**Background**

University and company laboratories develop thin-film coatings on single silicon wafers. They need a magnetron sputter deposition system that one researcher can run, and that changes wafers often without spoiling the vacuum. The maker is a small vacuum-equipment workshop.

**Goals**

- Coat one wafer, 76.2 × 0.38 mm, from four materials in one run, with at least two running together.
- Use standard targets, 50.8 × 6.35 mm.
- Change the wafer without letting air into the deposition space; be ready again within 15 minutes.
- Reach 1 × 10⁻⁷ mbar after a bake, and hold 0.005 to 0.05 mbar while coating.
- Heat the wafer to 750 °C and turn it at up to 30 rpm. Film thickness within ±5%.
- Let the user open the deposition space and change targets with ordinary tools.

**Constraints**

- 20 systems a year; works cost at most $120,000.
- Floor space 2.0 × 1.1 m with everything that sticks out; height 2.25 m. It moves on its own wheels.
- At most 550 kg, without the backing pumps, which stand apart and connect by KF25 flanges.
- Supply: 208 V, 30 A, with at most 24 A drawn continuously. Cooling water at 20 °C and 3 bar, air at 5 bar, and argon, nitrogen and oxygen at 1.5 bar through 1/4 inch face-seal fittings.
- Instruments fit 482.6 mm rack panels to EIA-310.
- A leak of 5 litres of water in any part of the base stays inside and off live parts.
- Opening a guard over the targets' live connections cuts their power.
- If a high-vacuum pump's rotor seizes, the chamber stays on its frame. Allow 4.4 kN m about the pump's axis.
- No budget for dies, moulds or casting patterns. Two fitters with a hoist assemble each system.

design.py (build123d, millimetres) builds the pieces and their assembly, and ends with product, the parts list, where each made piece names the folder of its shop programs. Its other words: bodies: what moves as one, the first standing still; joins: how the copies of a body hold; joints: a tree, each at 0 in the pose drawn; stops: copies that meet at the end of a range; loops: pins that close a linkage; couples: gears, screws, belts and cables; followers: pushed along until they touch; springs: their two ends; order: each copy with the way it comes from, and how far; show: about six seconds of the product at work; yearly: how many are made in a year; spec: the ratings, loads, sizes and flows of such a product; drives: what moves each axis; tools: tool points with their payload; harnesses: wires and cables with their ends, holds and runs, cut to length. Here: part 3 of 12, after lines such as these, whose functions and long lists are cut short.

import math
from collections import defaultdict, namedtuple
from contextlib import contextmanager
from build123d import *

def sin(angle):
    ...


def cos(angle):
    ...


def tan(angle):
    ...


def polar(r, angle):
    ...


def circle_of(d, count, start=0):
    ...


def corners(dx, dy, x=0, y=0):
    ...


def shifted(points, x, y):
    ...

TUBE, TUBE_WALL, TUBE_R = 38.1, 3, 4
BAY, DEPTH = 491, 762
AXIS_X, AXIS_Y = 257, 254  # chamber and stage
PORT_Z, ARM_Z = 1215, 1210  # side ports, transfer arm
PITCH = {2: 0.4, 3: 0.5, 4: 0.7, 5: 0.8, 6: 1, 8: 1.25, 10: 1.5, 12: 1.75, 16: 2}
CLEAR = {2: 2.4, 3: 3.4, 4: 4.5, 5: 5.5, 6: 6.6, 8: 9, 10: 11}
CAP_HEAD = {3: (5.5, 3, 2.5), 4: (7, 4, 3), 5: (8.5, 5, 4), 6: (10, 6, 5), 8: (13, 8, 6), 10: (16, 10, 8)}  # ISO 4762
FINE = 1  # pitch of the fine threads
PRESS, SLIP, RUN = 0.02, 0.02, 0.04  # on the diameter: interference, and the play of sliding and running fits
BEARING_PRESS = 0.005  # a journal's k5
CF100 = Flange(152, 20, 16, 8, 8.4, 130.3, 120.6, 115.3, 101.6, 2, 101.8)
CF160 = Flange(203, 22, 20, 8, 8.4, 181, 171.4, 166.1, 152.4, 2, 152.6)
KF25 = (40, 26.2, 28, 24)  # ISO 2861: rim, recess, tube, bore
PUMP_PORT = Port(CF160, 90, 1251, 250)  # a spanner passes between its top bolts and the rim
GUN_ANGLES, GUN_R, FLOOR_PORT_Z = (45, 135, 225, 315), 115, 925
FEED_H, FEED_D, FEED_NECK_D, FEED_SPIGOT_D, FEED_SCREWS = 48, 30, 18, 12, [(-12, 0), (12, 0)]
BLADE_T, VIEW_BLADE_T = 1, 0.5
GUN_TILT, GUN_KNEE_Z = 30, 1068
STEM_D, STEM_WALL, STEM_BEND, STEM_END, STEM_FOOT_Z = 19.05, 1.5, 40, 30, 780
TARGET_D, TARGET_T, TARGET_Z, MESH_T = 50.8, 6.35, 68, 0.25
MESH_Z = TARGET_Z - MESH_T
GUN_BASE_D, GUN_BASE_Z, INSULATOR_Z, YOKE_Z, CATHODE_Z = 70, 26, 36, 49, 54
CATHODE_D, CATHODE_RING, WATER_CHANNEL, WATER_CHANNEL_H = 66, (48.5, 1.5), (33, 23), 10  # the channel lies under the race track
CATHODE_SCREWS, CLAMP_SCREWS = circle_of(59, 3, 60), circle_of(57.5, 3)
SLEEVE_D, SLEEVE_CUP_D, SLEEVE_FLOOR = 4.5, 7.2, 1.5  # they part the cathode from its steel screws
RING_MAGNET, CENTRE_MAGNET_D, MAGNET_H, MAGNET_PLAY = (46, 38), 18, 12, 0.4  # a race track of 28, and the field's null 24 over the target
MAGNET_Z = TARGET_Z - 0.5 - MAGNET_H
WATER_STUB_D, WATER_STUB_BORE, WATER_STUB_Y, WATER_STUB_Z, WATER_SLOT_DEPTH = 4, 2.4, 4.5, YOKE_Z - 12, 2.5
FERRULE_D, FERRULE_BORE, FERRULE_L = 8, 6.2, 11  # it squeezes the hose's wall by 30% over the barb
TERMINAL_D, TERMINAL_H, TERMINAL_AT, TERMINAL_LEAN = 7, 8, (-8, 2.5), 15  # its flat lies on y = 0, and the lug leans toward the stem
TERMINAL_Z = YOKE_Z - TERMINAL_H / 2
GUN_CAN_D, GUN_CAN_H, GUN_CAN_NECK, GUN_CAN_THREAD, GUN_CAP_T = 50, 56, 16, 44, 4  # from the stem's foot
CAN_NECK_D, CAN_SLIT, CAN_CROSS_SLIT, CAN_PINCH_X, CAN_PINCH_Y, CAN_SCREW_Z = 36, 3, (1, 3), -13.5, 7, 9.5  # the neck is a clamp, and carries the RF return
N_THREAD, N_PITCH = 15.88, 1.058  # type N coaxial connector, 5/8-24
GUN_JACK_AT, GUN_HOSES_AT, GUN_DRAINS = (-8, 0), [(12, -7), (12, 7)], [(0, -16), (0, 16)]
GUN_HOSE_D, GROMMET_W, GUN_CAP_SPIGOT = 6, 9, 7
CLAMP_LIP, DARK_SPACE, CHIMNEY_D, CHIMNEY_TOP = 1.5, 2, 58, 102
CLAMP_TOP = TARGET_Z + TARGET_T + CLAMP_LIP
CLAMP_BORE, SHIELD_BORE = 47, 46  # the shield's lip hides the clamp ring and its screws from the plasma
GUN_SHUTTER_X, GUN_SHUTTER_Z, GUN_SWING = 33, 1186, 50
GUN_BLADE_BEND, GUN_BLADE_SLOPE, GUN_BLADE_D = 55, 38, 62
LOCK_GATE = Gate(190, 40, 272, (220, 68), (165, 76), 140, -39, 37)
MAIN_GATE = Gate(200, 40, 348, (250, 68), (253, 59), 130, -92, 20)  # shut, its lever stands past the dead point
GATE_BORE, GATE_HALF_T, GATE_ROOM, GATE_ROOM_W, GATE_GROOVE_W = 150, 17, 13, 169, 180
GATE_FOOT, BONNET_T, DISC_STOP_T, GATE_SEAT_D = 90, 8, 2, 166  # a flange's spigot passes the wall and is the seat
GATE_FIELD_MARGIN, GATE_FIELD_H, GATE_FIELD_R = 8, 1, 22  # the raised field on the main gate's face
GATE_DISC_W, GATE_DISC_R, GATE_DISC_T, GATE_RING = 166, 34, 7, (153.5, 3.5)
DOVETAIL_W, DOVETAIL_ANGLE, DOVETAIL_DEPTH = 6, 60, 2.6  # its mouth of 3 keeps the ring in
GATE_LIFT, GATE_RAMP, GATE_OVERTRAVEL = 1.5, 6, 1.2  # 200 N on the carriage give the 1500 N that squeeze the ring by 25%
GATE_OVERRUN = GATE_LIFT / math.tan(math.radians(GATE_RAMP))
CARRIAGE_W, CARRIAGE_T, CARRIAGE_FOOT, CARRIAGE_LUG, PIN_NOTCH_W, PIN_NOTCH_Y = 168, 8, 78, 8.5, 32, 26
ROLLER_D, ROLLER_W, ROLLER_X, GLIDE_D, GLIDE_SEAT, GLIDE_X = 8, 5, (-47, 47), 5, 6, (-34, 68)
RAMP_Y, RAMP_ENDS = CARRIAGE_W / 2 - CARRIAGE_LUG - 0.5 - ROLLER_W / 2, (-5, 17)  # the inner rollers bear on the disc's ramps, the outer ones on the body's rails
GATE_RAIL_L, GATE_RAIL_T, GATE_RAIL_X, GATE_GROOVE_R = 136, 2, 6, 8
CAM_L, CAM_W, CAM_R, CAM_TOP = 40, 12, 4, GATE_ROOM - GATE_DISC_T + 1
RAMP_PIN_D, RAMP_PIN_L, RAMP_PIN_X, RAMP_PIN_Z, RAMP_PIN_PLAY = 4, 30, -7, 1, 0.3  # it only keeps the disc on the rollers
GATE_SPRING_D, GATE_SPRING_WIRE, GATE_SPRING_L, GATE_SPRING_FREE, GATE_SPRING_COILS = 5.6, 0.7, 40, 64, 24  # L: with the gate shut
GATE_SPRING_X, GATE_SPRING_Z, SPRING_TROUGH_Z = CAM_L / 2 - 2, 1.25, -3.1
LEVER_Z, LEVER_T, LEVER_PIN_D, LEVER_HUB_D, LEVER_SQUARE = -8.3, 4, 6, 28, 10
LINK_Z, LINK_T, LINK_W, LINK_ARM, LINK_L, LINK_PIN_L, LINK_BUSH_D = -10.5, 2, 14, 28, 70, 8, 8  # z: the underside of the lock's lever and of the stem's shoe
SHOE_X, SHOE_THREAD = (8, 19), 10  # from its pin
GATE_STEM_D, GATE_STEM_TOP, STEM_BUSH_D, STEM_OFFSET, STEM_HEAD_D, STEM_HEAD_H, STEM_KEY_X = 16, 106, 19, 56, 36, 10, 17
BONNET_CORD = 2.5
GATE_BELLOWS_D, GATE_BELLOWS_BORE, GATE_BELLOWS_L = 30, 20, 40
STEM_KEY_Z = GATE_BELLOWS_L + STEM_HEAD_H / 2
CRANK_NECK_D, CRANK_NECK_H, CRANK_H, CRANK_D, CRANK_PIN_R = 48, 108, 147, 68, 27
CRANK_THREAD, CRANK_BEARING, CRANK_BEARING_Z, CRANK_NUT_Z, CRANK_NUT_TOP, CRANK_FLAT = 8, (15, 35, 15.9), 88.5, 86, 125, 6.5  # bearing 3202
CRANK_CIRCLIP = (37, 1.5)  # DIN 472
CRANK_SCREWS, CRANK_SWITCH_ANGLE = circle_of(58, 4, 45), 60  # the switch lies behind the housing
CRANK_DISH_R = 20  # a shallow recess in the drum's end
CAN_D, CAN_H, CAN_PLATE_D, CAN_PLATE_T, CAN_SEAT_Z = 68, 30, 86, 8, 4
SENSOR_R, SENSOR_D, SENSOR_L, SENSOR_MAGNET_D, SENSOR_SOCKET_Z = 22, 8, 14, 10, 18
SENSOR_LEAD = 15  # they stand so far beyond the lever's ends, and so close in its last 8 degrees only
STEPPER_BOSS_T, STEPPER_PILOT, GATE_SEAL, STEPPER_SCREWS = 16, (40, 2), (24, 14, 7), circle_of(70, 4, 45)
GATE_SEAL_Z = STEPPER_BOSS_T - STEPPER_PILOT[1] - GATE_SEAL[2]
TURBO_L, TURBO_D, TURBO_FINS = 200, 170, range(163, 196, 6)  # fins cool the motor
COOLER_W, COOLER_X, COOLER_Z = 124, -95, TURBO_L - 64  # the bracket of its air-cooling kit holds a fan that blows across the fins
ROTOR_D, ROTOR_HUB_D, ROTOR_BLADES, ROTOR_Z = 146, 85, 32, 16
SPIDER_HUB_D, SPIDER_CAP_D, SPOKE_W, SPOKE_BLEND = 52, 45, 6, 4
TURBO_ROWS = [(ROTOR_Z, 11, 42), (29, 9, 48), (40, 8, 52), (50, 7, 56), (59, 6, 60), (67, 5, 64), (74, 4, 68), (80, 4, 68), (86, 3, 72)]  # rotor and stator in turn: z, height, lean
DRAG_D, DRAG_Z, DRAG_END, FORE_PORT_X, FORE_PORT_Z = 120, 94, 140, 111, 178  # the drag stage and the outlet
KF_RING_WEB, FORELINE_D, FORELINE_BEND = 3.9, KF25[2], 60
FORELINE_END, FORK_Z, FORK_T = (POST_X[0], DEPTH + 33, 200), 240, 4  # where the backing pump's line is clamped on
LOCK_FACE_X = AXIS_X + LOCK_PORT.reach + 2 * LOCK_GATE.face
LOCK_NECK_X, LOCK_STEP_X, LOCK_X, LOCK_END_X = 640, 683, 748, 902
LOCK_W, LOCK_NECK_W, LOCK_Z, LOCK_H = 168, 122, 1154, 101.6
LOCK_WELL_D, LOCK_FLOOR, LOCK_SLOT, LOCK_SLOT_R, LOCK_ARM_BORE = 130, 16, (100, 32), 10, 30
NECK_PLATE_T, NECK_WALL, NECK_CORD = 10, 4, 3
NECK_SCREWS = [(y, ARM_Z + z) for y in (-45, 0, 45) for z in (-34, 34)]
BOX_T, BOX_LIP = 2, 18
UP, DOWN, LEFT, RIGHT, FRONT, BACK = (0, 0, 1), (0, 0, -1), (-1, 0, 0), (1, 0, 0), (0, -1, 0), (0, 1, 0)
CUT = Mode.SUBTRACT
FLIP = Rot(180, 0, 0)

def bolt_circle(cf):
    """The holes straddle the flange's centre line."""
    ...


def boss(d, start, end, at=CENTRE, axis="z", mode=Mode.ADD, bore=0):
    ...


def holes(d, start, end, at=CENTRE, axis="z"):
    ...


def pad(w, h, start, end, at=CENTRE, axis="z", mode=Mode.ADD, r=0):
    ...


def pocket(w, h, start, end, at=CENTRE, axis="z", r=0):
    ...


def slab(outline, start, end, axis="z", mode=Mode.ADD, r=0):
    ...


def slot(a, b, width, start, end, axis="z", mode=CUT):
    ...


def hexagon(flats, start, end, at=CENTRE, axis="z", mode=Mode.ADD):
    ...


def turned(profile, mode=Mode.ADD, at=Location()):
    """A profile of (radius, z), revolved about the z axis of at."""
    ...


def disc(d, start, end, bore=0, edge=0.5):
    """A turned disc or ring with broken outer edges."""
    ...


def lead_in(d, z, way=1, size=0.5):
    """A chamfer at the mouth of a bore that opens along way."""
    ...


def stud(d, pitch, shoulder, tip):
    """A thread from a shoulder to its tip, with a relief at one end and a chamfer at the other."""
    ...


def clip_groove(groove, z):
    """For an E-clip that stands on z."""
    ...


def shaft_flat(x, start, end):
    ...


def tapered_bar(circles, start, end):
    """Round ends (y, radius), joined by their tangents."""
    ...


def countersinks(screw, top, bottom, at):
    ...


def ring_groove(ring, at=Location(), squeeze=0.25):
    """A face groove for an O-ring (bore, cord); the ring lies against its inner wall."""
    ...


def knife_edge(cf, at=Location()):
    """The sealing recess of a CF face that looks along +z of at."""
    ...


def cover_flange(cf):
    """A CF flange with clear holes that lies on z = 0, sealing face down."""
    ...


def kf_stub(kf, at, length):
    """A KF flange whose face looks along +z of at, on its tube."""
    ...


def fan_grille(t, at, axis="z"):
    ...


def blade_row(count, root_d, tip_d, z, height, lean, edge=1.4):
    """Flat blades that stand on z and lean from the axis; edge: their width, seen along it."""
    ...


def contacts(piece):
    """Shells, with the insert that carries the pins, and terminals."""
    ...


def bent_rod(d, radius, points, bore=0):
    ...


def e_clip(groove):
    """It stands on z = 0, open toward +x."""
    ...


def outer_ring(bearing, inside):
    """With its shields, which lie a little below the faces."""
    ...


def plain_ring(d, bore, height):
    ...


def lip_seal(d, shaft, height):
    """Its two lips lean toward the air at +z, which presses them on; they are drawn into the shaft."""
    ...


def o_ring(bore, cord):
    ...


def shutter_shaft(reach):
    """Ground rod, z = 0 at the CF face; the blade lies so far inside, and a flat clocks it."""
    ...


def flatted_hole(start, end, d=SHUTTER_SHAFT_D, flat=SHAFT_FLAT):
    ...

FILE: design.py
# Guns
def make_gun_flange():
    with BuildPart() as piece:
        cover_flange(CF100)
        holes(STEM_D, 0, CF100.t)
        holes(FEED_SPIGOT_D, 0, CF100.t, [(GUN_SHUTTER_X, 0)])
    return piece.part


def make_gun_stem():
    with BuildPart() as piece:
        foot = STEM_FOOT_Z - GUN_KNEE_Z
        with BuildLine(Plane.XZ) as path:
            FilletPolyline((0, foot), (0, 0), (-STEM_END * sin(GUN_TILT), STEM_END * cos(GUN_TILT)), radius=STEM_BEND)
        with BuildSketch(Plane.XY.offset(foot)):
            Circle(STEM_D / 2)
            Circle(STEM_D / 2 - STEM_WALL, mode=CUT)
        sweep(path=path.wire())
    return piece.part


def make_gun_base():
    with BuildPart() as piece:
        disc(GUN_BASE_D, GUN_BASE_Z, INSULATOR_Z, STEM_D - 2 * STEM_WALL)
        holes(STEM_D, GUN_BASE_Z, STEM_END)
        holes(34, STEM_END + 1.5, INSULATOR_Z)
        ring_groove(CATHODE_RING, Pos(0, 0, INSULATOR_Z))
        holes(3, GUN_BASE_Z, INSULATOR_Z, CATHODE_SCREWS)
        for start, end in ((-GUN_BASE_D / 2, 7 - GUN_BASE_D / 2), (GUN_BASE_D / 2 - 7, GUN_BASE_D / 2)):
            holes(3, start, end, [(0, GUN_BASE_Z + 4.5)], "y")
    return piece.part


def make_gun_insulator():
    with BuildPart() as piece:
        disc(CATHODE_D, INSULATOR_Z, YOKE_Z, 34)
        ring_groove(CATHODE_RING, Pos(0, 0, YOKE_Z))
        holes(SLEEVE_D + 0.1, INSULATOR_Z, YOKE_Z, CATHODE_SCREWS)
    return piece.part


def make_cathode_ring():
    return o_ring(*CATHODE_RING)


def make_magnet_yoke():
    """Brazed under the cathode, it closes the water channel."""
    with BuildPart() as piece:
        disc(CATHODE_D, YOKE_Z, CATHODE_Z)
        holes(SLEEVE_D + 0.1, YOKE_Z, CATHODE_Z, CATHODE_SCREWS)
        holes(WATER_STUB_D, YOKE_Z, CATHODE_Z, [TERMINAL_AT])
        for s in (-1, 1):
            holes(WATER_STUB_D, YOKE_Z, CATHODE_Z, [(0, s * WATER_STUB_Y)])
            slot((0, s * WATER_STUB_Y), (0, s * sum(WATER_CHANNEL) / 4), 5, CATHODE_Z - WATER_SLOT_DEPTH, CATHODE_Z)
    return piece.part


def make_water_stub():
    """For a hose of 6 x 4. It is live, and so ends inside the insulator."""
    with BuildPart() as piece:
        r, tip, top, collar = (WATER_STUB_D - RUN) / 2, WATER_STUB_Z, CATHODE_Z - WATER_SLOT_DEPTH, FERRULE_BORE / 2 + PRESS
        turned([(0, tip), (r - 0.1, tip), (r + 0.4, tip + 2.5), (r + 0.4, tip + 3), (r, tip + 3), (r, YOKE_Z - 3), (collar - 0.3, YOKE_Z - 3), (collar, YOKE_Z - 2.7), (collar, YOKE_Z), (r, YOKE_Z), (r, top), (0, top)])
        holes(WATER_STUB_BORE, tip, top)
    return piece.part


def make_cathode_terminal():
    """Brazed through the yoke onto the cathode; the lead's ring lug is screwed to its flat."""
    with BuildPart() as piece:
        disc(TERMINAL_D, YOKE_Z - TERMINAL_H, YOKE_Z, edge=0.2)
        boss(WATER_STUB_D - RUN, YOKE_Z, CATHODE_Z)
        shaft_flat(TERMINAL_AT[1], YOKE_Z - TERMINAL_H, YOKE_Z)
        holes(3, -TERMINAL_D, TERMINAL_D, [(0, TERMINAL_Z)], "x")
    return piece.part


def make_hose_ferrule():
    with BuildPart() as piece:
        disc(FERRULE_D, YOKE_Z - FERRULE_L, YOKE_Z, FERRULE_BORE, edge=0.2)
        lead_in(FERRULE_BORE, YOKE_Z, size=0.4)
    return piece.part


def make_gun_can():
    with BuildPart() as piece:
        disc(GUN_CAN_D, -GUN_CAN_H, 0)
        disc(CAN_NECK_D, -1, GUN_CAN_NECK)
        holes(STEM_D + 0.05, 0, GUN_CAN_NECK)
        lead_in(STEM_D + 0.05, GUN_CAN_NECK)
        holes(16, -GUN_CAN_H, 0)
        holes(GUN_CAN_THREAD, -GUN_CAN_H, 8 - GUN_CAN_H)
        holes(GUN_CAN_THREAD + 0.4, 8 - GUN_CAN_H, 10 - GUN_CAN_H)  # thread relief
        holes(GUN_CAN_THREAD - 2, -GUN_CAN_H, -4)
        for d, start in ((4, -CAN_NECK_D), (CLEAR[4], 0)):
            holes(d, start, CAN_NECK_D, [(CAN_PINCH_X, CAN_SCREW_Z)], "y")
        slot((CAN_PINCH_X, CAN_SCREW_Z), (-CAN_NECK_D, CAN_SCREW_Z), CAP_HEAD[4][0] + 1, CAN_PINCH_Y, CAN_NECK_D, "y")  # the seat of the screw's head
        pocket(GUN_CAN_D, GUN_CAN_D, *CAN_CROSS_SLIT, [(0, (GUN_CAN_D - CAN_SLIT) / 2)])
        pocket(GUN_CAN_D, CAN_SLIT, CAN_CROSS_SLIT[1], GUN_CAN_NECK, [(-GUN_CAN_D / 2, 0)])
    return piece.part


def make_gun_can_cap():
    with BuildPart() as piece:
        disc(GUN_CAN_D, -GUN_CAP_T, 0)
        stud(GUN_CAN_THREAD, FINE, 0, GUN_CAP_SPIGOT)
        holes(16, -GUN_CAP_T, GUN_CAP_SPIGOT, [GUN_JACK_AT])
        holes(3, -GUN_CAP_T, GUN_CAP_SPIGOT, GUN_DRAINS)
        slot(*GUN_HOSES_AT, GROMMET_W, -GUN_CAP_T, GUN_CAP_SPIGOT)
    return piece.part


def make_hose_grommet():
    with BuildPart() as piece:
        slot(*GUN_HOSES_AT, GROMMET_W, -GUN_CAP_T, GUN_CAP_SPIGOT, mode=Mode.ADD)
        for z in (-GUN_CAP_T - 1.5, GUN_CAP_SPIGOT):
            slot(*GUN_HOSES_AT, GROMMET_W + 1.5, z, z + 1.5, mode=Mode.ADD)
        holes(GUN_HOSE_D, -GUN_CAP_T - 1.5, GUN_CAP_SPIGOT + 1.5, GUN_HOSES_AT)
    return piece.part


def make_gun_jack():
    with BuildPart() as piece:
        hexagon(19, 0, 3)
        turned([(0, -24), (1.5, -24), (1.5, -19), (4, -19), (4, -10), (8, -10), (8, 0), (6.9, 3), (6.9, 9), (N_THREAD / 2, 9), (N_THREAD / 2, 18), (6.9, 18), (6.9, 19.5), (4.2, 19.5), (4.2, 10), (1.5, 10), (1.5, 15), (0, 15)])
    return piece.part


def make_gun_plug():
    with BuildPart() as piece:
        turned([(N_THREAD / 2, 10), (10.5, 10), (10.5, 28), (8, 28), (8, 38), (6.3, 38), (6.3, 50), (0, 50), (0, 19.5), (N_THREAD / 2, 19.5)])
    return piece.part


def make_ring_magnet():
    return plain_ring(*RING_MAGNET, MAGNET_H)


def make_centre_magnet():
    return plain_ring(CENTRE_MAGNET_D, 0, MAGNET_H)


def make_cathode():
    """The magnets stand dry in pockets under the target; the water runs between them."""
    with BuildPart() as piece:
        disc(CATHODE_D, CATHODE_Z, TARGET_Z)
        holes(TARGET_D + 0.4, MESH_Z, TARGET_Z)  # the gauze's seat
        holes(CENTRE_MAGNET_D + MAGNET_PLAY, MAGNET_Z, TARGET_Z)
        boss(RING_MAGNET[0] + MAGNET_PLAY, MAGNET_Z, TARGET_Z, mode=CUT, bore=RING_MAGNET[1] - MAGNET_PLAY)
        boss(WATER_CHANNEL[0], CATHODE_Z, CATHODE_Z + WATER_CHANNEL_H, mode=CUT, bore=WATER_CHANNEL[1])
        for x, y in CATHODE_SCREWS:
            slot((x, y), (2 * x, 2 * y), SLEEVE_CUP_D + 0.2, CATHODE_Z, TARGET_Z)
        holes(3, TARGET_Z - 8, TARGET_Z, CLAMP_SCREWS)
    return piece.part


def make_target_mesh():
    """Soft copper gauze, which takes the target's heat to the cathode."""
    with BuildPart() as piece:
        boss(TARGET_D, MESH_Z, TARGET_Z)
    return piece.part


def make_screw_sleeve():
    with BuildPart() as piece:
        boss(SLEEVE_D, YOKE_Z - CATHODE_Z - 4, 0)
        boss(SLEEVE_CUP_D, 0, SLEEVE_FLOOR + 5)
        holes(CAP_HEAD[3][0] + 0.2, SLEEVE_FLOOR, SLEEVE_FLOOR + 5)
        holes(3.1, YOKE_Z - CATHODE_Z - 4, SLEEVE_FLOOR)
    return piece.part


def make_target():
    return plain_ring(TARGET_D, 0, TARGET_T)


def make_target_clamp():
    with BuildPart() as piece:
        disc(CATHODE_D, TARGET_Z + 0.2, CLAMP_TOP, CLAMP_BORE, edge=0.3)
        holes(TARGET_D + 0.4, TARGET_Z, TARGET_Z + TARGET_T)
        countersinks(3, CLAMP_TOP, TARGET_Z, CLAMP_SCREWS)
    return piece.part


def make_ground_shield():
    with BuildPart() as piece:
        bore, roof = GUN_BASE_D / 2 + 0.03, CLAMP_TOP + DARK_SPACE
        turned([(bore, GUN_BASE_Z), (bore + 1.5, GUN_BASE_Z), (bore + 1.5, roof + 1.5), (CHIMNEY_D / 2, roof + 1.5), (CHIMNEY_D / 2, CHIMNEY_TOP), (CHIMNEY_D / 2 - 1.5, CHIMNEY_TOP),
                (CHIMNEY_D / 2 - 1.5, roof + 1.5), (SHIELD_BORE / 2, roof + 1.5), (SHIELD_BORE / 2, roof), (bore, roof)])
        holes(CLEAR[3], -GUN_BASE_D, GUN_BASE_D, [(0, GUN_BASE_Z + 4.5)], "y")
    return piece.part


def make_gun_shutter_shaft():
    with BuildPart() as piece:
        shutter_shaft(GUN_SHUTTER_Z - FLOOR_PORT_Z + CF100.t)
    return piece.part


def make_gun_shutter_blade():
    with BuildPart() as piece:
        bend = Pos(-GUN_BLADE_BEND, 0, -BLADE_T)
        slope = Plane(bend * Rot(0, -GUN_TILT, 0) * Pos(0, 0, BLADE_T))
        boss(14, 0, BLADE_T)
        pad(GUN_BLADE_BEND, 14, 0, BLADE_T, [(-GUN_BLADE_BEND / 2, 0)])
        revolve(piece.faces().sort_by(Axis.X)[0], Axis(bend.position, (0, -1, 0)), GUN_TILT)
        pad(GUN_BLADE_SLOPE, 14, 0, BLADE_T, [(-GUN_BLADE_SLOPE / 2, 0)], slope)
        boss(GUN_BLADE_D, 0, BLADE_T, [(-GUN_BLADE_SLOPE, 0)], slope)
        flatted_hole(0, BLADE_T)
    return piece.part


# Gate valves
def lever_tip(gate, angle, arm=None):
    arm = arm or gate.arm
    return (gate.pivot[0] + arm * sin(angle), gate.pivot[1] - arm * cos(angle))


def gate_stroke(gate):
    return lever_tip(gate, gate.open)[0] - lever_tip(gate, gate.shut)[0]


def stem_pin_x(angle):
    """Where the link holds the lock gate's stem."""
    x, y = lever_tip(LOCK_GATE, angle, LINK_ARM)
    return x + math.sqrt(LINK_L ** 2 - (y - STEM_OFFSET) ** 2)


STEM_STROKE, STEM_OVERTRAVEL = stem_pin_x(LOCK_GATE.open) - stem_pin_x(LOCK_GATE.shut), GATE_OVERTRAVEL * LINK_ARM / LOCK_GATE.arm


def sensor_places():
    """On the cover plate, near the lever's magnet with the main gate shut and open."""
    return shifted([lever_tip(MAIN_GATE, angle, SENSOR_R) for angle in (MAIN_GATE.shut - SENSOR_LEAD, MAIN_GATE.open + SENSOR_LEAD)], -MAIN_GATE.pivot[0], 0)


def bonnet_screws(gate):
    reach = gate.bonnet[0] / 2 - 9
    return [(y, z) for y in ((-reach, -reach / 3, reach / 3, reach) if gate is MAIN_GATE else (-reach, -44, 13, reach)) for z in (-26, 26)]


def gate_half(gate, side):
    """Milled from plate; its parting face lies on z = 0 and its wall on that side."""
    def cut(width, foot, depth, r):
        pocket(gate.top + 40 + foot, width, *sorted((0, side * depth)), [((gate.top + 40 - foot) / 2, 0)], r=r)

    pad(gate.top + 40 + GATE_FOOT, gate.width, *sorted((0, side * GATE_HALF_T)), [((gate.top + 40 - GATE_FOOT) / 2, 0)], r=34)
    pocket(100, 2 * gate.width, -GATE_HALF_T, GATE_HALF_T, [(gate.top - BONNET_T + 50, 0)])
    cut(GATE_ROOM_W, GATE_DISC_W / 2 + DISC_STOP_T, GATE_ROOM, 28)
    cut(GATE_GROOVE_W, GATE_RAIL_L / 2 - GATE_RAIL_X, ROLLER_D / 2 + 0.1 * (side > 0), GATE_GROOVE_R)
    if side < 0:
        pocket(GATE_RAIL_L, GATE_GROOVE_W, -ROLLER_D / 2 - GATE_RAIL_T, 0, [(GATE_RAIL_X, 0)], r=GATE_GROOVE_R)
    holes(GATE_SEAT_D, -GATE_HALF_T, GATE_HALF_T)


def bonnet_loop(grow, start, end, mode):
    """The oblong round a bonnet's opening, so much wider than the cord's centre line."""
    pad(GATE_GROOVE_W + 16 + grow, 2 * GATE_ROOM + 10 + grow, start, end, axis="x", mode=mode, r=10 + grow / 2)


def bonnet_seat(gate):
    pad(*gate.bonnet, -BONNET_T, 0, axis="x", r=3)
    bonnet_loop(1.6 * BONNET_CORD, -0.75 * BONNET_CORD, 0, CUT)
    bonnet_loop(-BONNET_CORD, -0.75 * BONNET_CORD, 0, Mode.ADD)
    pocket(GATE_GROOVE_W + 2, 2 * GATE_ROOM, -BONNET_T, 0, axis="x", r=4)
    holes(6, -BONNET_T, 0, bonnet_screws(gate), "x")


def gate_carriage(gate):
    """Drawn shut. Each lug carries two rollers, one under the disc and one in the body's groove; the lever's roller runs in the cross slot."""
    (x, y), half, seat = lever_tip(gate, gate.shut), CARRIAGE_T / 2, GATE_SPRING_X + GATE_SPRING_L
    edge, lug = CARRIAGE_W / 2, CARRIAGE_W / 2 - CARRIAGE_LUG
    with BuildSketch(Plane.XY.offset(-half)) as outline:
        with Locations(((x + 12 - CARRIAGE_FOOT) / 2, 0)):
            Rectangle(x + 12 + CARRIAGE_FOOT, CARRIAGE_W)
        fillet(outline.vertices().group_by(Axis.X)[0], 21)
        fillet(outline.vertices().group_by(Axis.X)[-1], 6)
        with Locations((RAMP_PIN_X, edge + PIN_NOTCH_Y)):
            RectangleRounded(PIN_NOTCH_W, CARRIAGE_W, 4.5, mode=CUT)  # the ramp pin goes in here
    extrude(outline.sketch, amount=CARRIAGE_T)
    pocket(CAM_L + 17, CAM_W + 0.1, -half, half, [(-6.5, 0)], r=CAM_R - 0.5)
    pocket(seat, GATE_SPRING_D + 0.6, SPRING_TROUGH_Z, half, [(seat / 2, 0)])
    slot((seat - 2.5, -3), (seat - 2.5, 3), 5, SPRING_TROUGH_Z, half)  # a flat seat for the spring
    slot((x, gate.pivot[1] - gate.arm - 1), (x, y if gate is MAIN_GATE else y + 2.5), ROLLER_D + 0.1, -half, half)  # its end stops the main lever
    holes(RAMP_PIN_D - PRESS, -RAMP_PIN_L / 2 - 2, PIN_NOTCH_Y, [(RAMP_PIN_X, RAMP_PIN_Z)], "y")
    for s in (-1, 1):
        pocket(30, 11, -half, half, [(u - 8, s * (lug - 5.5)) for u in ROLLER_X], r=2.5)  # for an inner roller and its ramp
        pocket(7, 20, -half, half, [(u, s * (lug - 14)) for u in ROLLER_X], r=2.5)  # for its key
        holes(4, *sorted((s * edge, s * lug)), [(u, 0) for u in ROLLER_X], "y")
        holes(GLIDE_D, *sorted((s * edge, s * (edge - GLIDE_SEAT - 1))), [(u, 0) for u in GLIDE_X], "y")
    holes(1, -half, half, [(u, s * (edge + lug) / 2) for u in ROLLER_X for s in (-1, 1)] + [(RAMP_PIN_X, -RAMP_PIN_L / 2 - 1)])  # vents

def gate_lever(gate, z, *hubs):
    """It hangs along -y from its pivot, with a roller at its tip."""
    tapered_bar([(-gate.arm, 7), *hubs], z, z + LEVER_T)
    if z < LEVER_Z:
        boss(12, z, LEVER_Z + LEVER_T, [(0, -gate.arm)])
    holes(4, z, 0, [(0, -gate.arm)])


def make_lock_gate_seat_half():
    with BuildPart() as piece:
        gate_half(LOCK_GATE, 1)
    return piece.part


def make_lock_gate_back_half():
    with BuildPart() as piece:
        gate_half(LOCK_GATE, -1)
    return piece.part


def make_pivot_arm():
    with BuildPart() as piece:
        x, y = LOCK_GATE.pivot
        pad(LOCK_GATE.top - x + 8, 16, 0, LINK_T, [((LOCK_GATE.top + x - 8) / 2, y)])
        holes(LEVER_PIN_D - PRESS, 0, LINK_T, [LOCK_GATE.pivot])
    return piece.part


def make_main_gate_seat_half():
    with BuildPart() as piece:
        gate_half(MAIN_GATE, 1)
        length = MAIN_GATE.top - BONNET_T + GATE_FOOT
        with BuildSketch(Plane.XY.offset(GATE_HALF_T)):
            with Locations((length / 2 - GATE_FOOT, 0)):
                Rectangle(length, MAIN_GATE.width)
                RectangleRounded(length - GATE_FIELD_MARGIN, MAIN_GATE.width - 2 * GATE_FIELD_MARGIN, GATE_FIELD_R, mode=CUT)
        extrude(amount=-GATE_FIELD_H, mode=CUT)
    return piece.part


def make_main_gate_back_half():
    with BuildPart() as piece:
        gate_half(MAIN_GATE, -1)
        holes(GATE_SEAL[1] + 0.5, -GATE_HALF_T, 0, [MAIN_GATE.pivot])
    return piece.part


def make_disc_stop():
    with BuildPart() as piece:
        pad(DISC_STOP_T, 24, 4, GATE_ROOM, [(-(GATE_DISC_W + DISC_STOP_T) / 2, 0)])
    return piece.part


def make_gate_rail():
    """A hard track, let into the ledge that takes the sealing force."""
    with BuildPart() as piece:
        pad(GATE_RAIL_L - 0.2, GATE_GROOVE_W - 0.2, -GATE_RAIL_T, 0, r=GATE_GROOVE_R)
        pocket(GATE_RAIL_L, GATE_GROOVE_W, -GATE_RAIL_T, 0, [(0, (GATE_ROOM_W - GATE_GROOVE_W) / 2)])
    return piece.part


def make_gate_flange():
    with BuildPart() as piece:
        disc(CF160.d, GATE_HALF_T - LOCK_GATE.face, 0, GATE_BORE, edge=0.8)
        disc(GATE_SEAT_D - 0.1, GATE_ROOM - LOCK_GATE.face, -CF160.t / 2, GATE_BORE, edge=0.3)
        lead_in(GATE_BORE, GATE_ROOM - LOCK_GATE.face, -1)
        knife_edge(CF160)
        holes(CF160.bolt, -17, 0, bolt_circle(CF160))
    return piece.part


def make_lock_bonnet_seat():
    with BuildPart() as piece:
        bonnet_seat(LOCK_GATE)
    return piece.part


def make_main_bonnet_seat():
    with BuildPart() as piece:
        bonnet_seat(MAIN_GATE)
    return piece.part


def make_bonnet_ring():
    with BuildPart() as piece:
        with BuildSketch(Plane.YZ, mode=Mode.PRIVATE) as groove:
            RectangleRounded(GATE_GROOVE_W + 16, 2 * GATE_ROOM + 10, 10)
        with BuildSketch(Plane((0, 0, GATE_ROOM + 5), z_dir=(0, 1, 0))):
            Circle(BONNET_CORD / 2)
        sweep(path=groove.sketch.wire())
    return piece.part


def make_lock_bonnet():
    with BuildPart() as piece:
        pad(*LOCK_GATE.bonnet, 0, BONNET_T, axis="x", r=3)
        holes(CLEAR[6], 0, BONNET_T, bonnet_screws(LOCK_GATE), "x")
        holes(STEM_BUSH_D, 0, BONNET_T, [(STEM_OFFSET, 0)], "x")
        holes(4, 1.5, BONNET_T, shifted(CRANK_SCREWS, STEM_OFFSET, 0), "x")
    return piece.part


def make_stem_bush():
    with BuildPart() as piece:
        disc(STEM_BUSH_D + 2 * PRESS, -BONNET_T, 0, GATE_STEM_D, edge=0.4)
    return piece.part


def make_main_bonnet():
    with BuildPart() as piece:
        pad(*MAIN_GATE.bonnet, 0, BONNET_T, axis="x", r=3)
        holes(CLEAR[6], 0, BONNET_T, bonnet_screws(MAIN_GATE), "x")
    return piece.part


def make_lock_carriage():
    with BuildPart() as piece:
        gate_carriage(LOCK_GATE)
        pocket(16, GATE_STEM_D + 8, -CARRIAGE_T, CARRIAGE_T, [(lever_tip(LOCK_GATE, LOCK_GATE.shut)[0] + 12, STEM_OFFSET)], r=4)  # clears the stem
    return piece.part


def make_main_carriage():
    with BuildPart() as piece:
        gate_carriage(MAIN_GATE)
    return piece.part


def make_gate_roller():
    with BuildPart() as piece:
        boss(4, -LEVER_T, 0)
        boss(6, 0, 0.5)
        disc(ROLLER_D, 0.5, 0.5 + ROLLER_W, edge=0.2)
        hexagon(2, ROLLER_W - 1.5, ROLLER_W + 0.5, mode=CUT)
    return piece.part


def make_gate_glide():
    with BuildPart() as piece:
        top = (GATE_GROOVE_W - CARRIAGE_W) / 2 - 0.1
        disc(GLIDE_D + 2 * PRESS, -GLIDE_SEAT, top, edge=0.4)
        disc(7, 0, top, edge=0.3)
        holes(1.5, -GLIDE_SEAT, top)  # vent
    return piece.part


def make_gate_disc():
    with BuildPart() as piece:
        r, floor, mouth = sum(GATE_RING) / 2, GATE_ROOM - DOVETAIL_DEPTH, DOVETAIL_W / 2 - DOVETAIL_DEPTH / tan(DOVETAIL_ANGLE)
        pad(GATE_DISC_W, GATE_DISC_W, GATE_ROOM - GATE_DISC_T, GATE_ROOM, r=GATE_DISC_R)
        turned([(r - DOVETAIL_W / 2, floor), (r + DOVETAIL_W / 2, floor), (r + mouth, GATE_ROOM), (r - mouth, GATE_ROOM)], CUT)
        holes(DOVETAIL_W + 0.4, floor, GATE_ROOM, [polar(r, 45)])  # the cutter's way in, which also vents the groove
        pocket(CAM_L + 0.1, CAM_W + 0.1, 0, CAM_TOP, r=CAM_R)
        for x, y in corners(ROLLER_X[1], RAMP_Y):
            slot(*[(x + end, y) for end in RAMP_ENDS], ROLLER_W + 0.1, 0, CAM_TOP)
    return piece.part


def make_gate_cam():
    with BuildPart() as piece:
        pad(CAM_L, CAM_W, GATE_LIFT - CARRIAGE_T / 2, CAM_TOP, r=CAM_R)
        slot(*[(RAMP_PIN_X + run, RAMP_PIN_Z + run * tan(GATE_RAMP)) for run in (-GATE_OVERTRAVEL, GATE_OVERRUN - RAMP_PIN_PLAY / 2)], RAMP_PIN_D + RAMP_PIN_PLAY, -CAM_W, CAM_W, "y")
        holes(GATE_SPRING_D + 0.2, GATE_SPRING_X, CAM_L, [(0, GATE_SPRING_Z)], "x")
    return piece.part


def make_gate_ramp():
    """With the gate shut, its roller lies on the y axis."""
    with BuildPart() as piece:
        slope = [(x, ROLLER_D / 2 / cos(GATE_RAMP) + x * tan(GATE_RAMP)) for x in RAMP_ENDS]
        slab(slope + [(x, CAM_TOP) for x in reversed(RAMP_ENDS)], -ROLLER_W / 2, ROLLER_W / 2, "y")
    return piece.part


def make_gate_ring():
    return o_ring(*GATE_RING)


def make_ramp_pin():
    return plain_ring(RAMP_PIN_D, 0, RAMP_PIN_L)


def make_lock_gate_spring():
    return plain_ring(GATE_SPRING_D, GATE_SPRING_D - 2 * GATE_SPRING_WIRE, GATE_SPRING_L)


def make_main_gate_spring():
    return plain_ring(GATE_SPRING_D, GATE_SPRING_D - 2 * GATE_SPRING_WIRE, GATE_SPRING_L + GATE_OVERRUN)


def make_lock_lever():
    with BuildPart() as piece:
        gate_lever(LOCK_GATE, LINK_Z, (-LINK_ARM, 13), (0, 8))
        holes(LINK_BUSH_D - PRESS, LINK_Z, 0, [(0, 0), (0, -LINK_ARM)])
    return piece.part


def make_link_bush():
    return plain_ring(LINK_BUSH_D, LEVER_PIN_D + RUN, LEVER_T)


def make_main_lever():
    with BuildPart() as piece:
        gate_lever(MAIN_GATE, LEVER_Z, (0, LEVER_HUB_D / 2))
        boss(LEVER_HUB_D, LEVER_Z - LEVER_T, LEVER_Z)
        pocket(LEVER_SQUARE, LEVER_SQUARE, -GATE_ROOM, 0, r=1)
        holes(4, 0, LEVER_HUB_D, [(0, LEVER_Z)], "x")
        holes(SENSOR_MAGNET_D, LEVER_Z, 0, [(0, -SENSOR_R)])
    return piece.part


def make_sensor_magnet():
    return plain_ring(SENSOR_MAGNET_D, 0, LEVER_T)


def make_link_pin():
    return plain_ring(LEVER_PIN_D, 0, LINK_PIN_L)


def make_stem_shoe():
    with BuildPart() as piece:
        boss(LINK_W, LINK_Z, LINK_Z + LEVER_T)
        pad(SHOE_X[1], LINK_W, LINK_Z, LINK_Z + LEVER_T, [(SHOE_X[1] / 2, 0)])
        pad(SHOE_X[1] - SHOE_X[0], LINK_W, LINK_Z, LINK_W / 2, [(sum(SHOE_X) / 2, 0)])
        holes(LINK_BUSH_D - PRESS, LINK_Z, 0)
        holes(SHOE_THREAD, *SHOE_X, axis="x")
    return piece.part


def make_gate_link():
    with BuildPart() as piece:
        slot((0, 0), (LINK_L, 0), LINK_W, 0, LINK_T, mode=Mode.ADD)
        holes(LEVER_PIN_D - PRESS, 0, LINK_T, [(0, 0), (LINK_L, 0)])
    return piece.part


def make_gate_stem():
    """z = 0 on the bonnet. Its head is guided in the crank housing, and keyed there by a screw."""
    with BuildPart() as piece:
        shoulder, top = stem_pin_x(LOCK_GATE.shut) + SHOE_X[1] - LOCK_GATE.top - BONNET_T, GATE_BELLOWS_L + STEM_HEAD_H
        disc(GATE_STEM_D - 2 * RUN, shoulder, GATE_BELLOWS_L + 1)
        stud(SHOE_THREAD, FINE, shoulder, shoulder + SHOE_X[0] - SHOE_X[1] + 0.5)
        disc(STEM_HEAD_D - 2 * RUN, GATE_BELLOWS_L, top)
        stud(CRANK_THREAD, PITCH[CRANK_THREAD], top, GATE_STEM_TOP)
        shaft_flat(GATE_STEM_D / 2 - 0.6, shoulder, GATE_BELLOWS_L - 26)  # vents the bellows
        shaft_flat(STEM_KEY_X, GATE_BELLOWS_L, top)
        holes(5, STEM_KEY_X - 20, STEM_KEY_X, [(0, STEM_KEY_Z)], "x")
    return piece.part


def make_gate_bellows():
    return plain_ring(GATE_BELLOWS_D, GATE_BELLOWS_BORE, GATE_BELLOWS_L)


def crank_switch_place(r):
    return Rot(0, 0, CRANK_SWITCH_ANGLE) * aimed(r, 0, GATE_BELLOWS_L, RIGHT)


def make_crank_housing():
    with BuildPart() as piece:
        (_, seat, width), (groove, clip) = CRANK_BEARING, CRANK_CIRCLIP
        disc(66, 0, 6)
        disc(CRANK_NECK_D, 0, CRANK_NECK_H)
        holes(seat - 4, 0, CRANK_NECK_H)  # this lip takes the closing thrust
        holes(seat, 0, CRANK_BEARING_Z + width)
        holes(STEM_HEAD_D, 0, CRANK_NUT_Z - 1)
        lead_in(seat, CRANK_NUT_Z - 1, -1)
        holes(groove, CRANK_BEARING_Z - clip - 0.1, CRANK_BEARING_Z)
        holes(CLEAR[4], 0, 6, CRANK_SCREWS)
        slot((0, STEM_KEY_Z - STEM_OVERTRAVEL), (0, STEM_KEY_Z + STEM_STROKE), CAP_HEAD[5][0] + RUN, 0, CRANK_NECK_D, "x")  # for the stem's key; its ends are the crank's stops
        with Locations(crank_switch_place(CRANK_NECK_D / 2)):
            Hole(SENSOR_D / 2, CRANK_NECK_D / 4)
    return piece.part


def make_crank_bearing_outer():
    return outer_ring(CRANK_BEARING, 21.5)


def make_crank_bearing_inner():
    return plain_ring(21.4, CRANK_BEARING[0], CRANK_BEARING[2])


def make_crank_circlip():
    with BuildPart() as piece:
        d, t = CRANK_CIRCLIP
        boss(d, -t, 0, bore=d - 6.8)
        pocket(20, 6, -t, 0, [(d / 2, 0)])
        holes(2, -t, 0, [polar(d / 2 - 1.8, s * 18) for s in (-1, 1)])
    return piece.part


def make_crank_clip():
    return e_clip(12)


def make_crank_nut():
    with BuildPart() as piece:
        journal, _, width = CRANK_BEARING
        disc(journal - SLIP, CRANK_NUT_Z, CRANK_NUT_TOP)
        boss(journal + BEARING_PRESS, CRANK_NUT_Z, CRANK_BEARING_Z + width)
        disc(19.5, CRANK_NUT_Z, CRANK_BEARING_Z, edge=0.3)
        clip_groove(12, CRANK_BEARING_Z + width)
        holes(CRANK_THREAD, CRANK_NUT_Z, CRANK_NUT_TOP)
        holes(CLEAR[CRANK_THREAD], CRANK_NUT_Z + 20, CRANK_NUT_TOP)
        shaft_flat(CRANK_FLAT, CRANK_NUT_TOP - 12, CRANK_NUT_TOP)
    return piece.part


def make_crank_drum():
    with BuildPart() as piece:
        r = CRANK_D / 2
        turned([(0, 50), (26, 50), (r, 62), (r, CRANK_H - 2), (r - 2, CRANK_H), (CRANK_DISH_R, CRANK_H), (CRANK_DISH_R, CRANK_H - 0.6), (0, CRANK_H - 0.6)])
        boss(CRANK_D, CRANK_H - 16, CRANK_H - 14.5, mode=CUT, bore=CRANK_D - 1.6)
        holes(CRANK_NECK_D + 1, 50, CRANK_NECK_H + 1)
        holes(CRANK_BEARING[0], 50, CRANK_NUT_TOP)
        lead_in(CRANK_BEARING[0], CRANK_NECK_H + 1, -1)
        holes(10, 50, CRANK_H - 5)
        holes(6, 0, r, [(0, CRANK_NUT_TOP - 6)], "x")
        holes(6, CRANK_H - 15, CRANK_H, [(-CRANK_PIN_R, 0)])
    return piece.part


def make_crank_pin():
    with BuildPart() as piece:
        turned([(0, 0), (5.5, 0), (5.5, 52), (4.5, 54), (0, 54)])
        stud(6, PITCH[6], 0, -11)
    return piece.part


def make_gate_cover_plate():
    with BuildPart() as piece:
        cans = [(0, s * MAIN_GATE.pivot[1]) for s in (-1, 1)]
        with BuildSketch() as outline:
            with Locations(*cans):
                Circle(CAN_PLATE_D / 2)
            Rectangle(CAN_PLATE_D - 16, 2 * MAIN_GATE.pivot[1])
            fillet(outline.vertices().filter_by(lambda corner: abs(corner.Y) < MAIN_GATE.pivot[1] - 1), 12)
        extrude(amount=CAN_PLATE_T)
        holes(CAN_D, CAN_SEAT_Z, CAN_PLATE_T, cans)
        holes(SENSOR_D, 0, CAN_SEAT_Z, sensor_places())
        holes(3, 0, CAN_PLATE_T, [(0, -12), (0, 12)])
    return piece.part


def make_sensor_can():
    with BuildPart() as piece:
        boss(CAN_D + 3 * PRESS, CAN_SEAT_Z, CAN_H)
        fillet(piece.edges().sort_by(Axis.Z)[-1], 4)
        chamfer(piece.edges().sort_by(Axis.Z)[0], 0.5)
        holes(CAN_D - 5, CAN_SEAT_Z, CAN_H - 3)
        holes(8, -CAN_D, 0, [(0, SENSOR_SOCKET_Z)], "x")
    return piece.part


def make_gate_sensor():
    with BuildPart() as piece:
        boss(SENSOR_D, 0, SENSOR_L)
        hexagon(10, SENSOR_L - 3, SENSOR_L)
    return piece.part


def make_sensor_socket():
    with BuildPart() as piece:
        boss(8, -5, 10)
        hexagon(10, 0, 2.5)
        holes(5.5, 4, 10)
    return piece.part


def make_can_plug():
    with BuildPart() as piece:
        boss(8, -4, 0)
        hexagon(10, 0, 2.5)
    return piece.part


def make_sensor_bridge():
    with BuildPart() as piece:
        pad(36, 46, 0, 16, r=2)
        countersinks(3, 16, 0, [(0, -12), (0, 12)])
    return piece.part


def make_stepper_boss():
    with BuildPart() as piece:
        disc(CAN_PLATE_D, 0, STEPPER_BOSS_T, GATE_SEAL[1] + 0.5)
        holes(STEPPER_PILOT[0], STEPPER_BOSS_T - STEPPER_PILOT[1], STEPPER_BOSS_T)
        holes(GATE_SEAL[0], GATE_SEAL_Z, STEPPER_BOSS_T)
        lead_in(GATE_SEAL[0], STEPPER_BOSS_T - STEPPER_PILOT[1])
        holes(5, STEPPER_BOSS_T - 12, STEPPER_BOSS_T, STEPPER_SCREWS)
    return piece.part


def make_gate_shaft_seal():
    return lip_seal(*GATE_SEAL)


def make_gate_motor_case():
    with BuildPart() as piece:
        boss(82, 0, 8)
        boss(58, 8, 62)
        pad(56.4, 56.4, 62, 118, r=5)
        boss(STEPPER_PILOT[0] - SLIP, 0.1 - STEPPER_PILOT[1], 0)
        holes(GATE_SEAL[1] + 0.1, -STEPPER_PILOT[1], 30)
        holes(CLEAR[5], 0, 8, STEPPER_SCREWS)
        contacts("Gate motor case")
    return piece.part


def make_gate_motor_shaft():
    with BuildPart() as piece:
        shoulder = LEVER_T - STEPPER_BOSS_T - GATE_HALF_T - LEVER_Z
        boss(GATE_SEAL[1], shoulder, 30)
        pad(LEVER_SQUARE - RUN, LEVER_SQUARE - RUN, shoulder - 2 * LEVER_T, shoulder, r=1.2)
    return piece.part


# Turbopumps
def make_main_turbo_case():
    with BuildPart() as piece:
        cover_flange(CF160)
        turned([(0, CF160.t), (80, CF160.t), (80, 125), (TURBO_D / 2, 125), (TURBO_D / 2, 150), (66, 160), (66, TURBO_L), (0, TURBO_L)])
        for z in TURBO_FINS:
            boss(TURBO_D, z, z + TURBO_FINS.step / 2, mode=CUT, bore=DRAG_D)
        holes(ROTOR_D + 2, 0, DRAG_Z)
        for z, height, lean in TURBO_ROWS[1::2]:
            blade_row(ROTOR_BLADES, ROTOR_HUB_D + 3, ROTOR_D + 4, z, height, -lean)
        holes(DRAG_D + 1, DRAG_Z, DRAG_END + 6)
        holes(6, DRAG_Z, DRAG_END + 6, circle_of(DRAG_D + 1, 12, 15))  # the drag stage's channels, straight
        boss(60, DRAG_Z + 8, DRAG_END + 6)  # motor
        holes(20.1, DRAG_Z, DRAG_END + 30)
        with BuildSketch(Plane.XY.offset(4)) as spider:
            Circle(SPIDER_HUB_D / 2)
            with PolarLocations(ROTOR_D / 4 + 10, 3):
                Rectangle(ROTOR_D / 2 - 15, SPOKE_W)
            fillet(spider.vertices().filter_by(lambda corner: math.hypot(corner.X, corner.Y) < ROTOR_D / 4), SPOKE_BLEND)
        extrude(amount=ROTOR_Z - 6)
        boss(ROTOR_D + 3, 4, ROTOR_Z - 2, bore=ROTOR_D - 1)
        boss(SPIDER_CAP_D + 1.6, 4, 6, mode=CUT, bore=SPIDER_CAP_D)
        boss(8, 4, 5, circle_of(36, 4, 65), mode=CUT, bore=7)  # the cap's sunk screws
        hexagon(2.5, 4, 6, circle_of(36, 4, 65), mode=CUT)
        with BuildSketch(Plane.XY.offset(4)):
            for angle in (-20, 100, 220):
                SlotArc(CenterArc((0, 0), 11.5, angle, 45, mode=Mode.PRIVATE), 3)
        extrude(amount=3, mode=CUT)
        pad(90, 64, 148, TURBO_L - 4, [(0, -78)], r=3)  # drive electronics
        pad(36, 32, 50, 72, [(0, FORE_PORT_Z)], "x")
        kf_stub(KF25, Pos(FORE_PORT_X, 0, FORE_PORT_Z) * Rot(0, 90, 0), 41)
        holes(KF25[3] - 4, DRAG_END, FORE_PORT_Z, [(48, 0)])
        holes(KF25[3], 36, 74, [(0, FORE_PORT_Z)], "x")
        pad(BOX_T, COOLER_W, COOLER_Z - COOLER_W / 2, TURBO_L, [(COOLER_X + BOX_T / 2, 0)])
        pad(64, COOLER_W, TURBO_L, TURBO_L + BOX_T, [(COOLER_X + 32, 0)])
        fan_grille(BOX_T, (0, 0), Plane((COOLER_X, 0, COOLER_Z), BACK, RIGHT))
        contacts("Main turbo case")
    return piece.part


def make_main_turbo_rotor():
    with BuildPart() as piece:
        boss(ROTOR_HUB_D, ROTOR_Z, DRAG_Z)
        boss(ROTOR_HUB_D + 6, ROTOR_Z, ROTOR_Z + 2)
        holes(7.4, ROTOR_Z, ROTOR_Z + 2, circle_of(ROTOR_HUB_D + 8, ROTOR_BLADES, 0.5))  # the blades' round roots
        for z, height, lean in TURBO_ROWS[::2]:
            blade_row(ROTOR_BLADES, ROTOR_HUB_D - 3, ROTOR_D - 0.5, z, height, lean)
        boss(DRAG_D, DRAG_Z, DRAG_END)
        holes(DRAG_D - 6, DRAG_Z + 6, DRAG_END)
        boss(20, DRAG_Z, DRAG_END + 30)
        holes(4, ROTOR_Z, ROTOR_Z + 8, circle_of(69, 8))  # balancing holes
    return piece.part


def make_foreline_ring():
    with BuildPart() as piece:
        boss(KF25[1] - 0.2, -2, KF_RING_WEB + 2, bore=KF25[3])
        disc(38, 0, KF_RING_WEB, KF25[3], edge=1.2)
    return piece.part


def make_foreline_hose():
    with BuildPart() as piece:
        x, y, z = AXIS_X - FORE_PORT_X - KF_RING_WEB, AXIS_Y + PUMP_PORT.reach + 2 * MAIN_GATE.face + FORE_PORT_Z, PUMP_PORT.z
        u, v, foot = FORELINE_END
        bent_rod(FORELINE_D - 1, FORELINE_BEND, [(x - 20, y, z), (x - 60, y, z), (2, 840, 1170), (2, 840, 980), (u, 840, 870), (u, v, 720), (u, v, foot + 40)], KF25[3] + 1)
        kf_stub(KF25, Pos(x, y, z) * Rot(0, 90, 0), 24)
        kf_stub(KF25, Pos(u, v, foot) * FLIP, 60)
    return piece.part


def kf_clamp_half(side):
    """The half toward +y or -y, with a lug at the hinge and one at the bolt."""
    rim, half = KF25[0] / 2, KF_RING_WEB / 2 + 3
    disc(55, -8, 8, KF25[2] + 3, edge=2)
    pad(16, 18, -6, 6, [(-32, 0), (32, 0)], r=3)
    turned([(r, s * (half + (rim - r) * tan(15))) for r, s in ((10, -1), (rim + 2.2, -1), (rim + 2.2, 1), (10, 1))], CUT)
    pocket(90, 40, -8, 8, [(0, -20 * side)])


def make_foreline_clamp():
    with BuildPart() as piece:
        kf_clamp_half(1)
        boss(10, 9, 30, [(34, 0)], "y")  # wing bolt
        pad(3, 26, 20, 34, [(34, 0)], "y", r=1)
        boss(5, -9, 0, [(34, 0)], "y")
    return piece.part


def make_foreline_clamp_jaw():
    with BuildPart() as piece:
        kf_clamp_half(-1)
        holes(5, -9, 0, [(34, 0)], "y")
    return piece.part


def make_foreline_fork():
    """Its middle lies on the hose's axis."""
    with BuildPart() as piece:
        reach = FORELINE_END[1] - DEPTH
        pad(TUBE, reach + 25, 0, FORK_T, [(2, (25 - reach) / 2)], r=2)
        slot((-TUBE, 0), (0, 0), FORELINE_D + 0.4, 0, FORK_T)
    return piece.part


# Load lock
def lock_slot(grow, start, end, mode=CUT):
    pad(LOCK_SLOT[0] + grow, LOCK_SLOT[1] + grow, start, end, [(0, ARM_Z)], "x", mode, r=LOCK_SLOT_R + grow / 2)


def make_lock_flange():
    with BuildPart() as piece:
        cover_flange(CF160)
        pocket(*LOCK_SLOT, 0, CF160.t, [(0, ARM_Z - PORT_Z)], r=LOCK_SLOT_R)
    return piece.part


def make_lock_neck():
    with BuildPart() as piece:
        pad(LOCK_NECK_W, 88, LOCK_NECK_X - NECK_PLATE_T, LOCK_NECK_X, [(0, ARM_Z)], "x", r=4)
        lock_slot(2 * NECK_WALL, LOCK_FACE_X + CF160.t, LOCK_NECK_X, Mode.ADD)
        lock_slot(10 + 1.6 * NECK_CORD, LOCK_NECK_X - 0.75 * NECK_CORD, LOCK_NECK_X)
        lock_slot(10 - NECK_CORD, LOCK_NECK_X - 0.75 * NECK_CORD, LOCK_NECK_X, Mode.ADD)
        lock_slot(0, LOCK_FACE_X, LOCK_NECK_X)
        holes(CLEAR[6], LOCK_NECK_X - NECK_PLATE_T, LOCK_NECK_X, NECK_SCREWS, "x")
    return piece.part


def make_neck_ring():
    with BuildPart() as piece:
        with BuildSketch(Plane.YZ, mode=Mode.PRIVATE) as groove:
            RectangleRounded(LOCK_SLOT[0] + 10, LOCK_SLOT[1] + 10, LOCK_SLOT_R + 5)
        with BuildSketch(Plane((0, 0, LOCK_SLOT[1] / 2 + 5), z_dir=(0, 1, 0))):
            Circle(NECK_CORD / 2)
        sweep(path=groove.sketch.wire())
    return piece.part
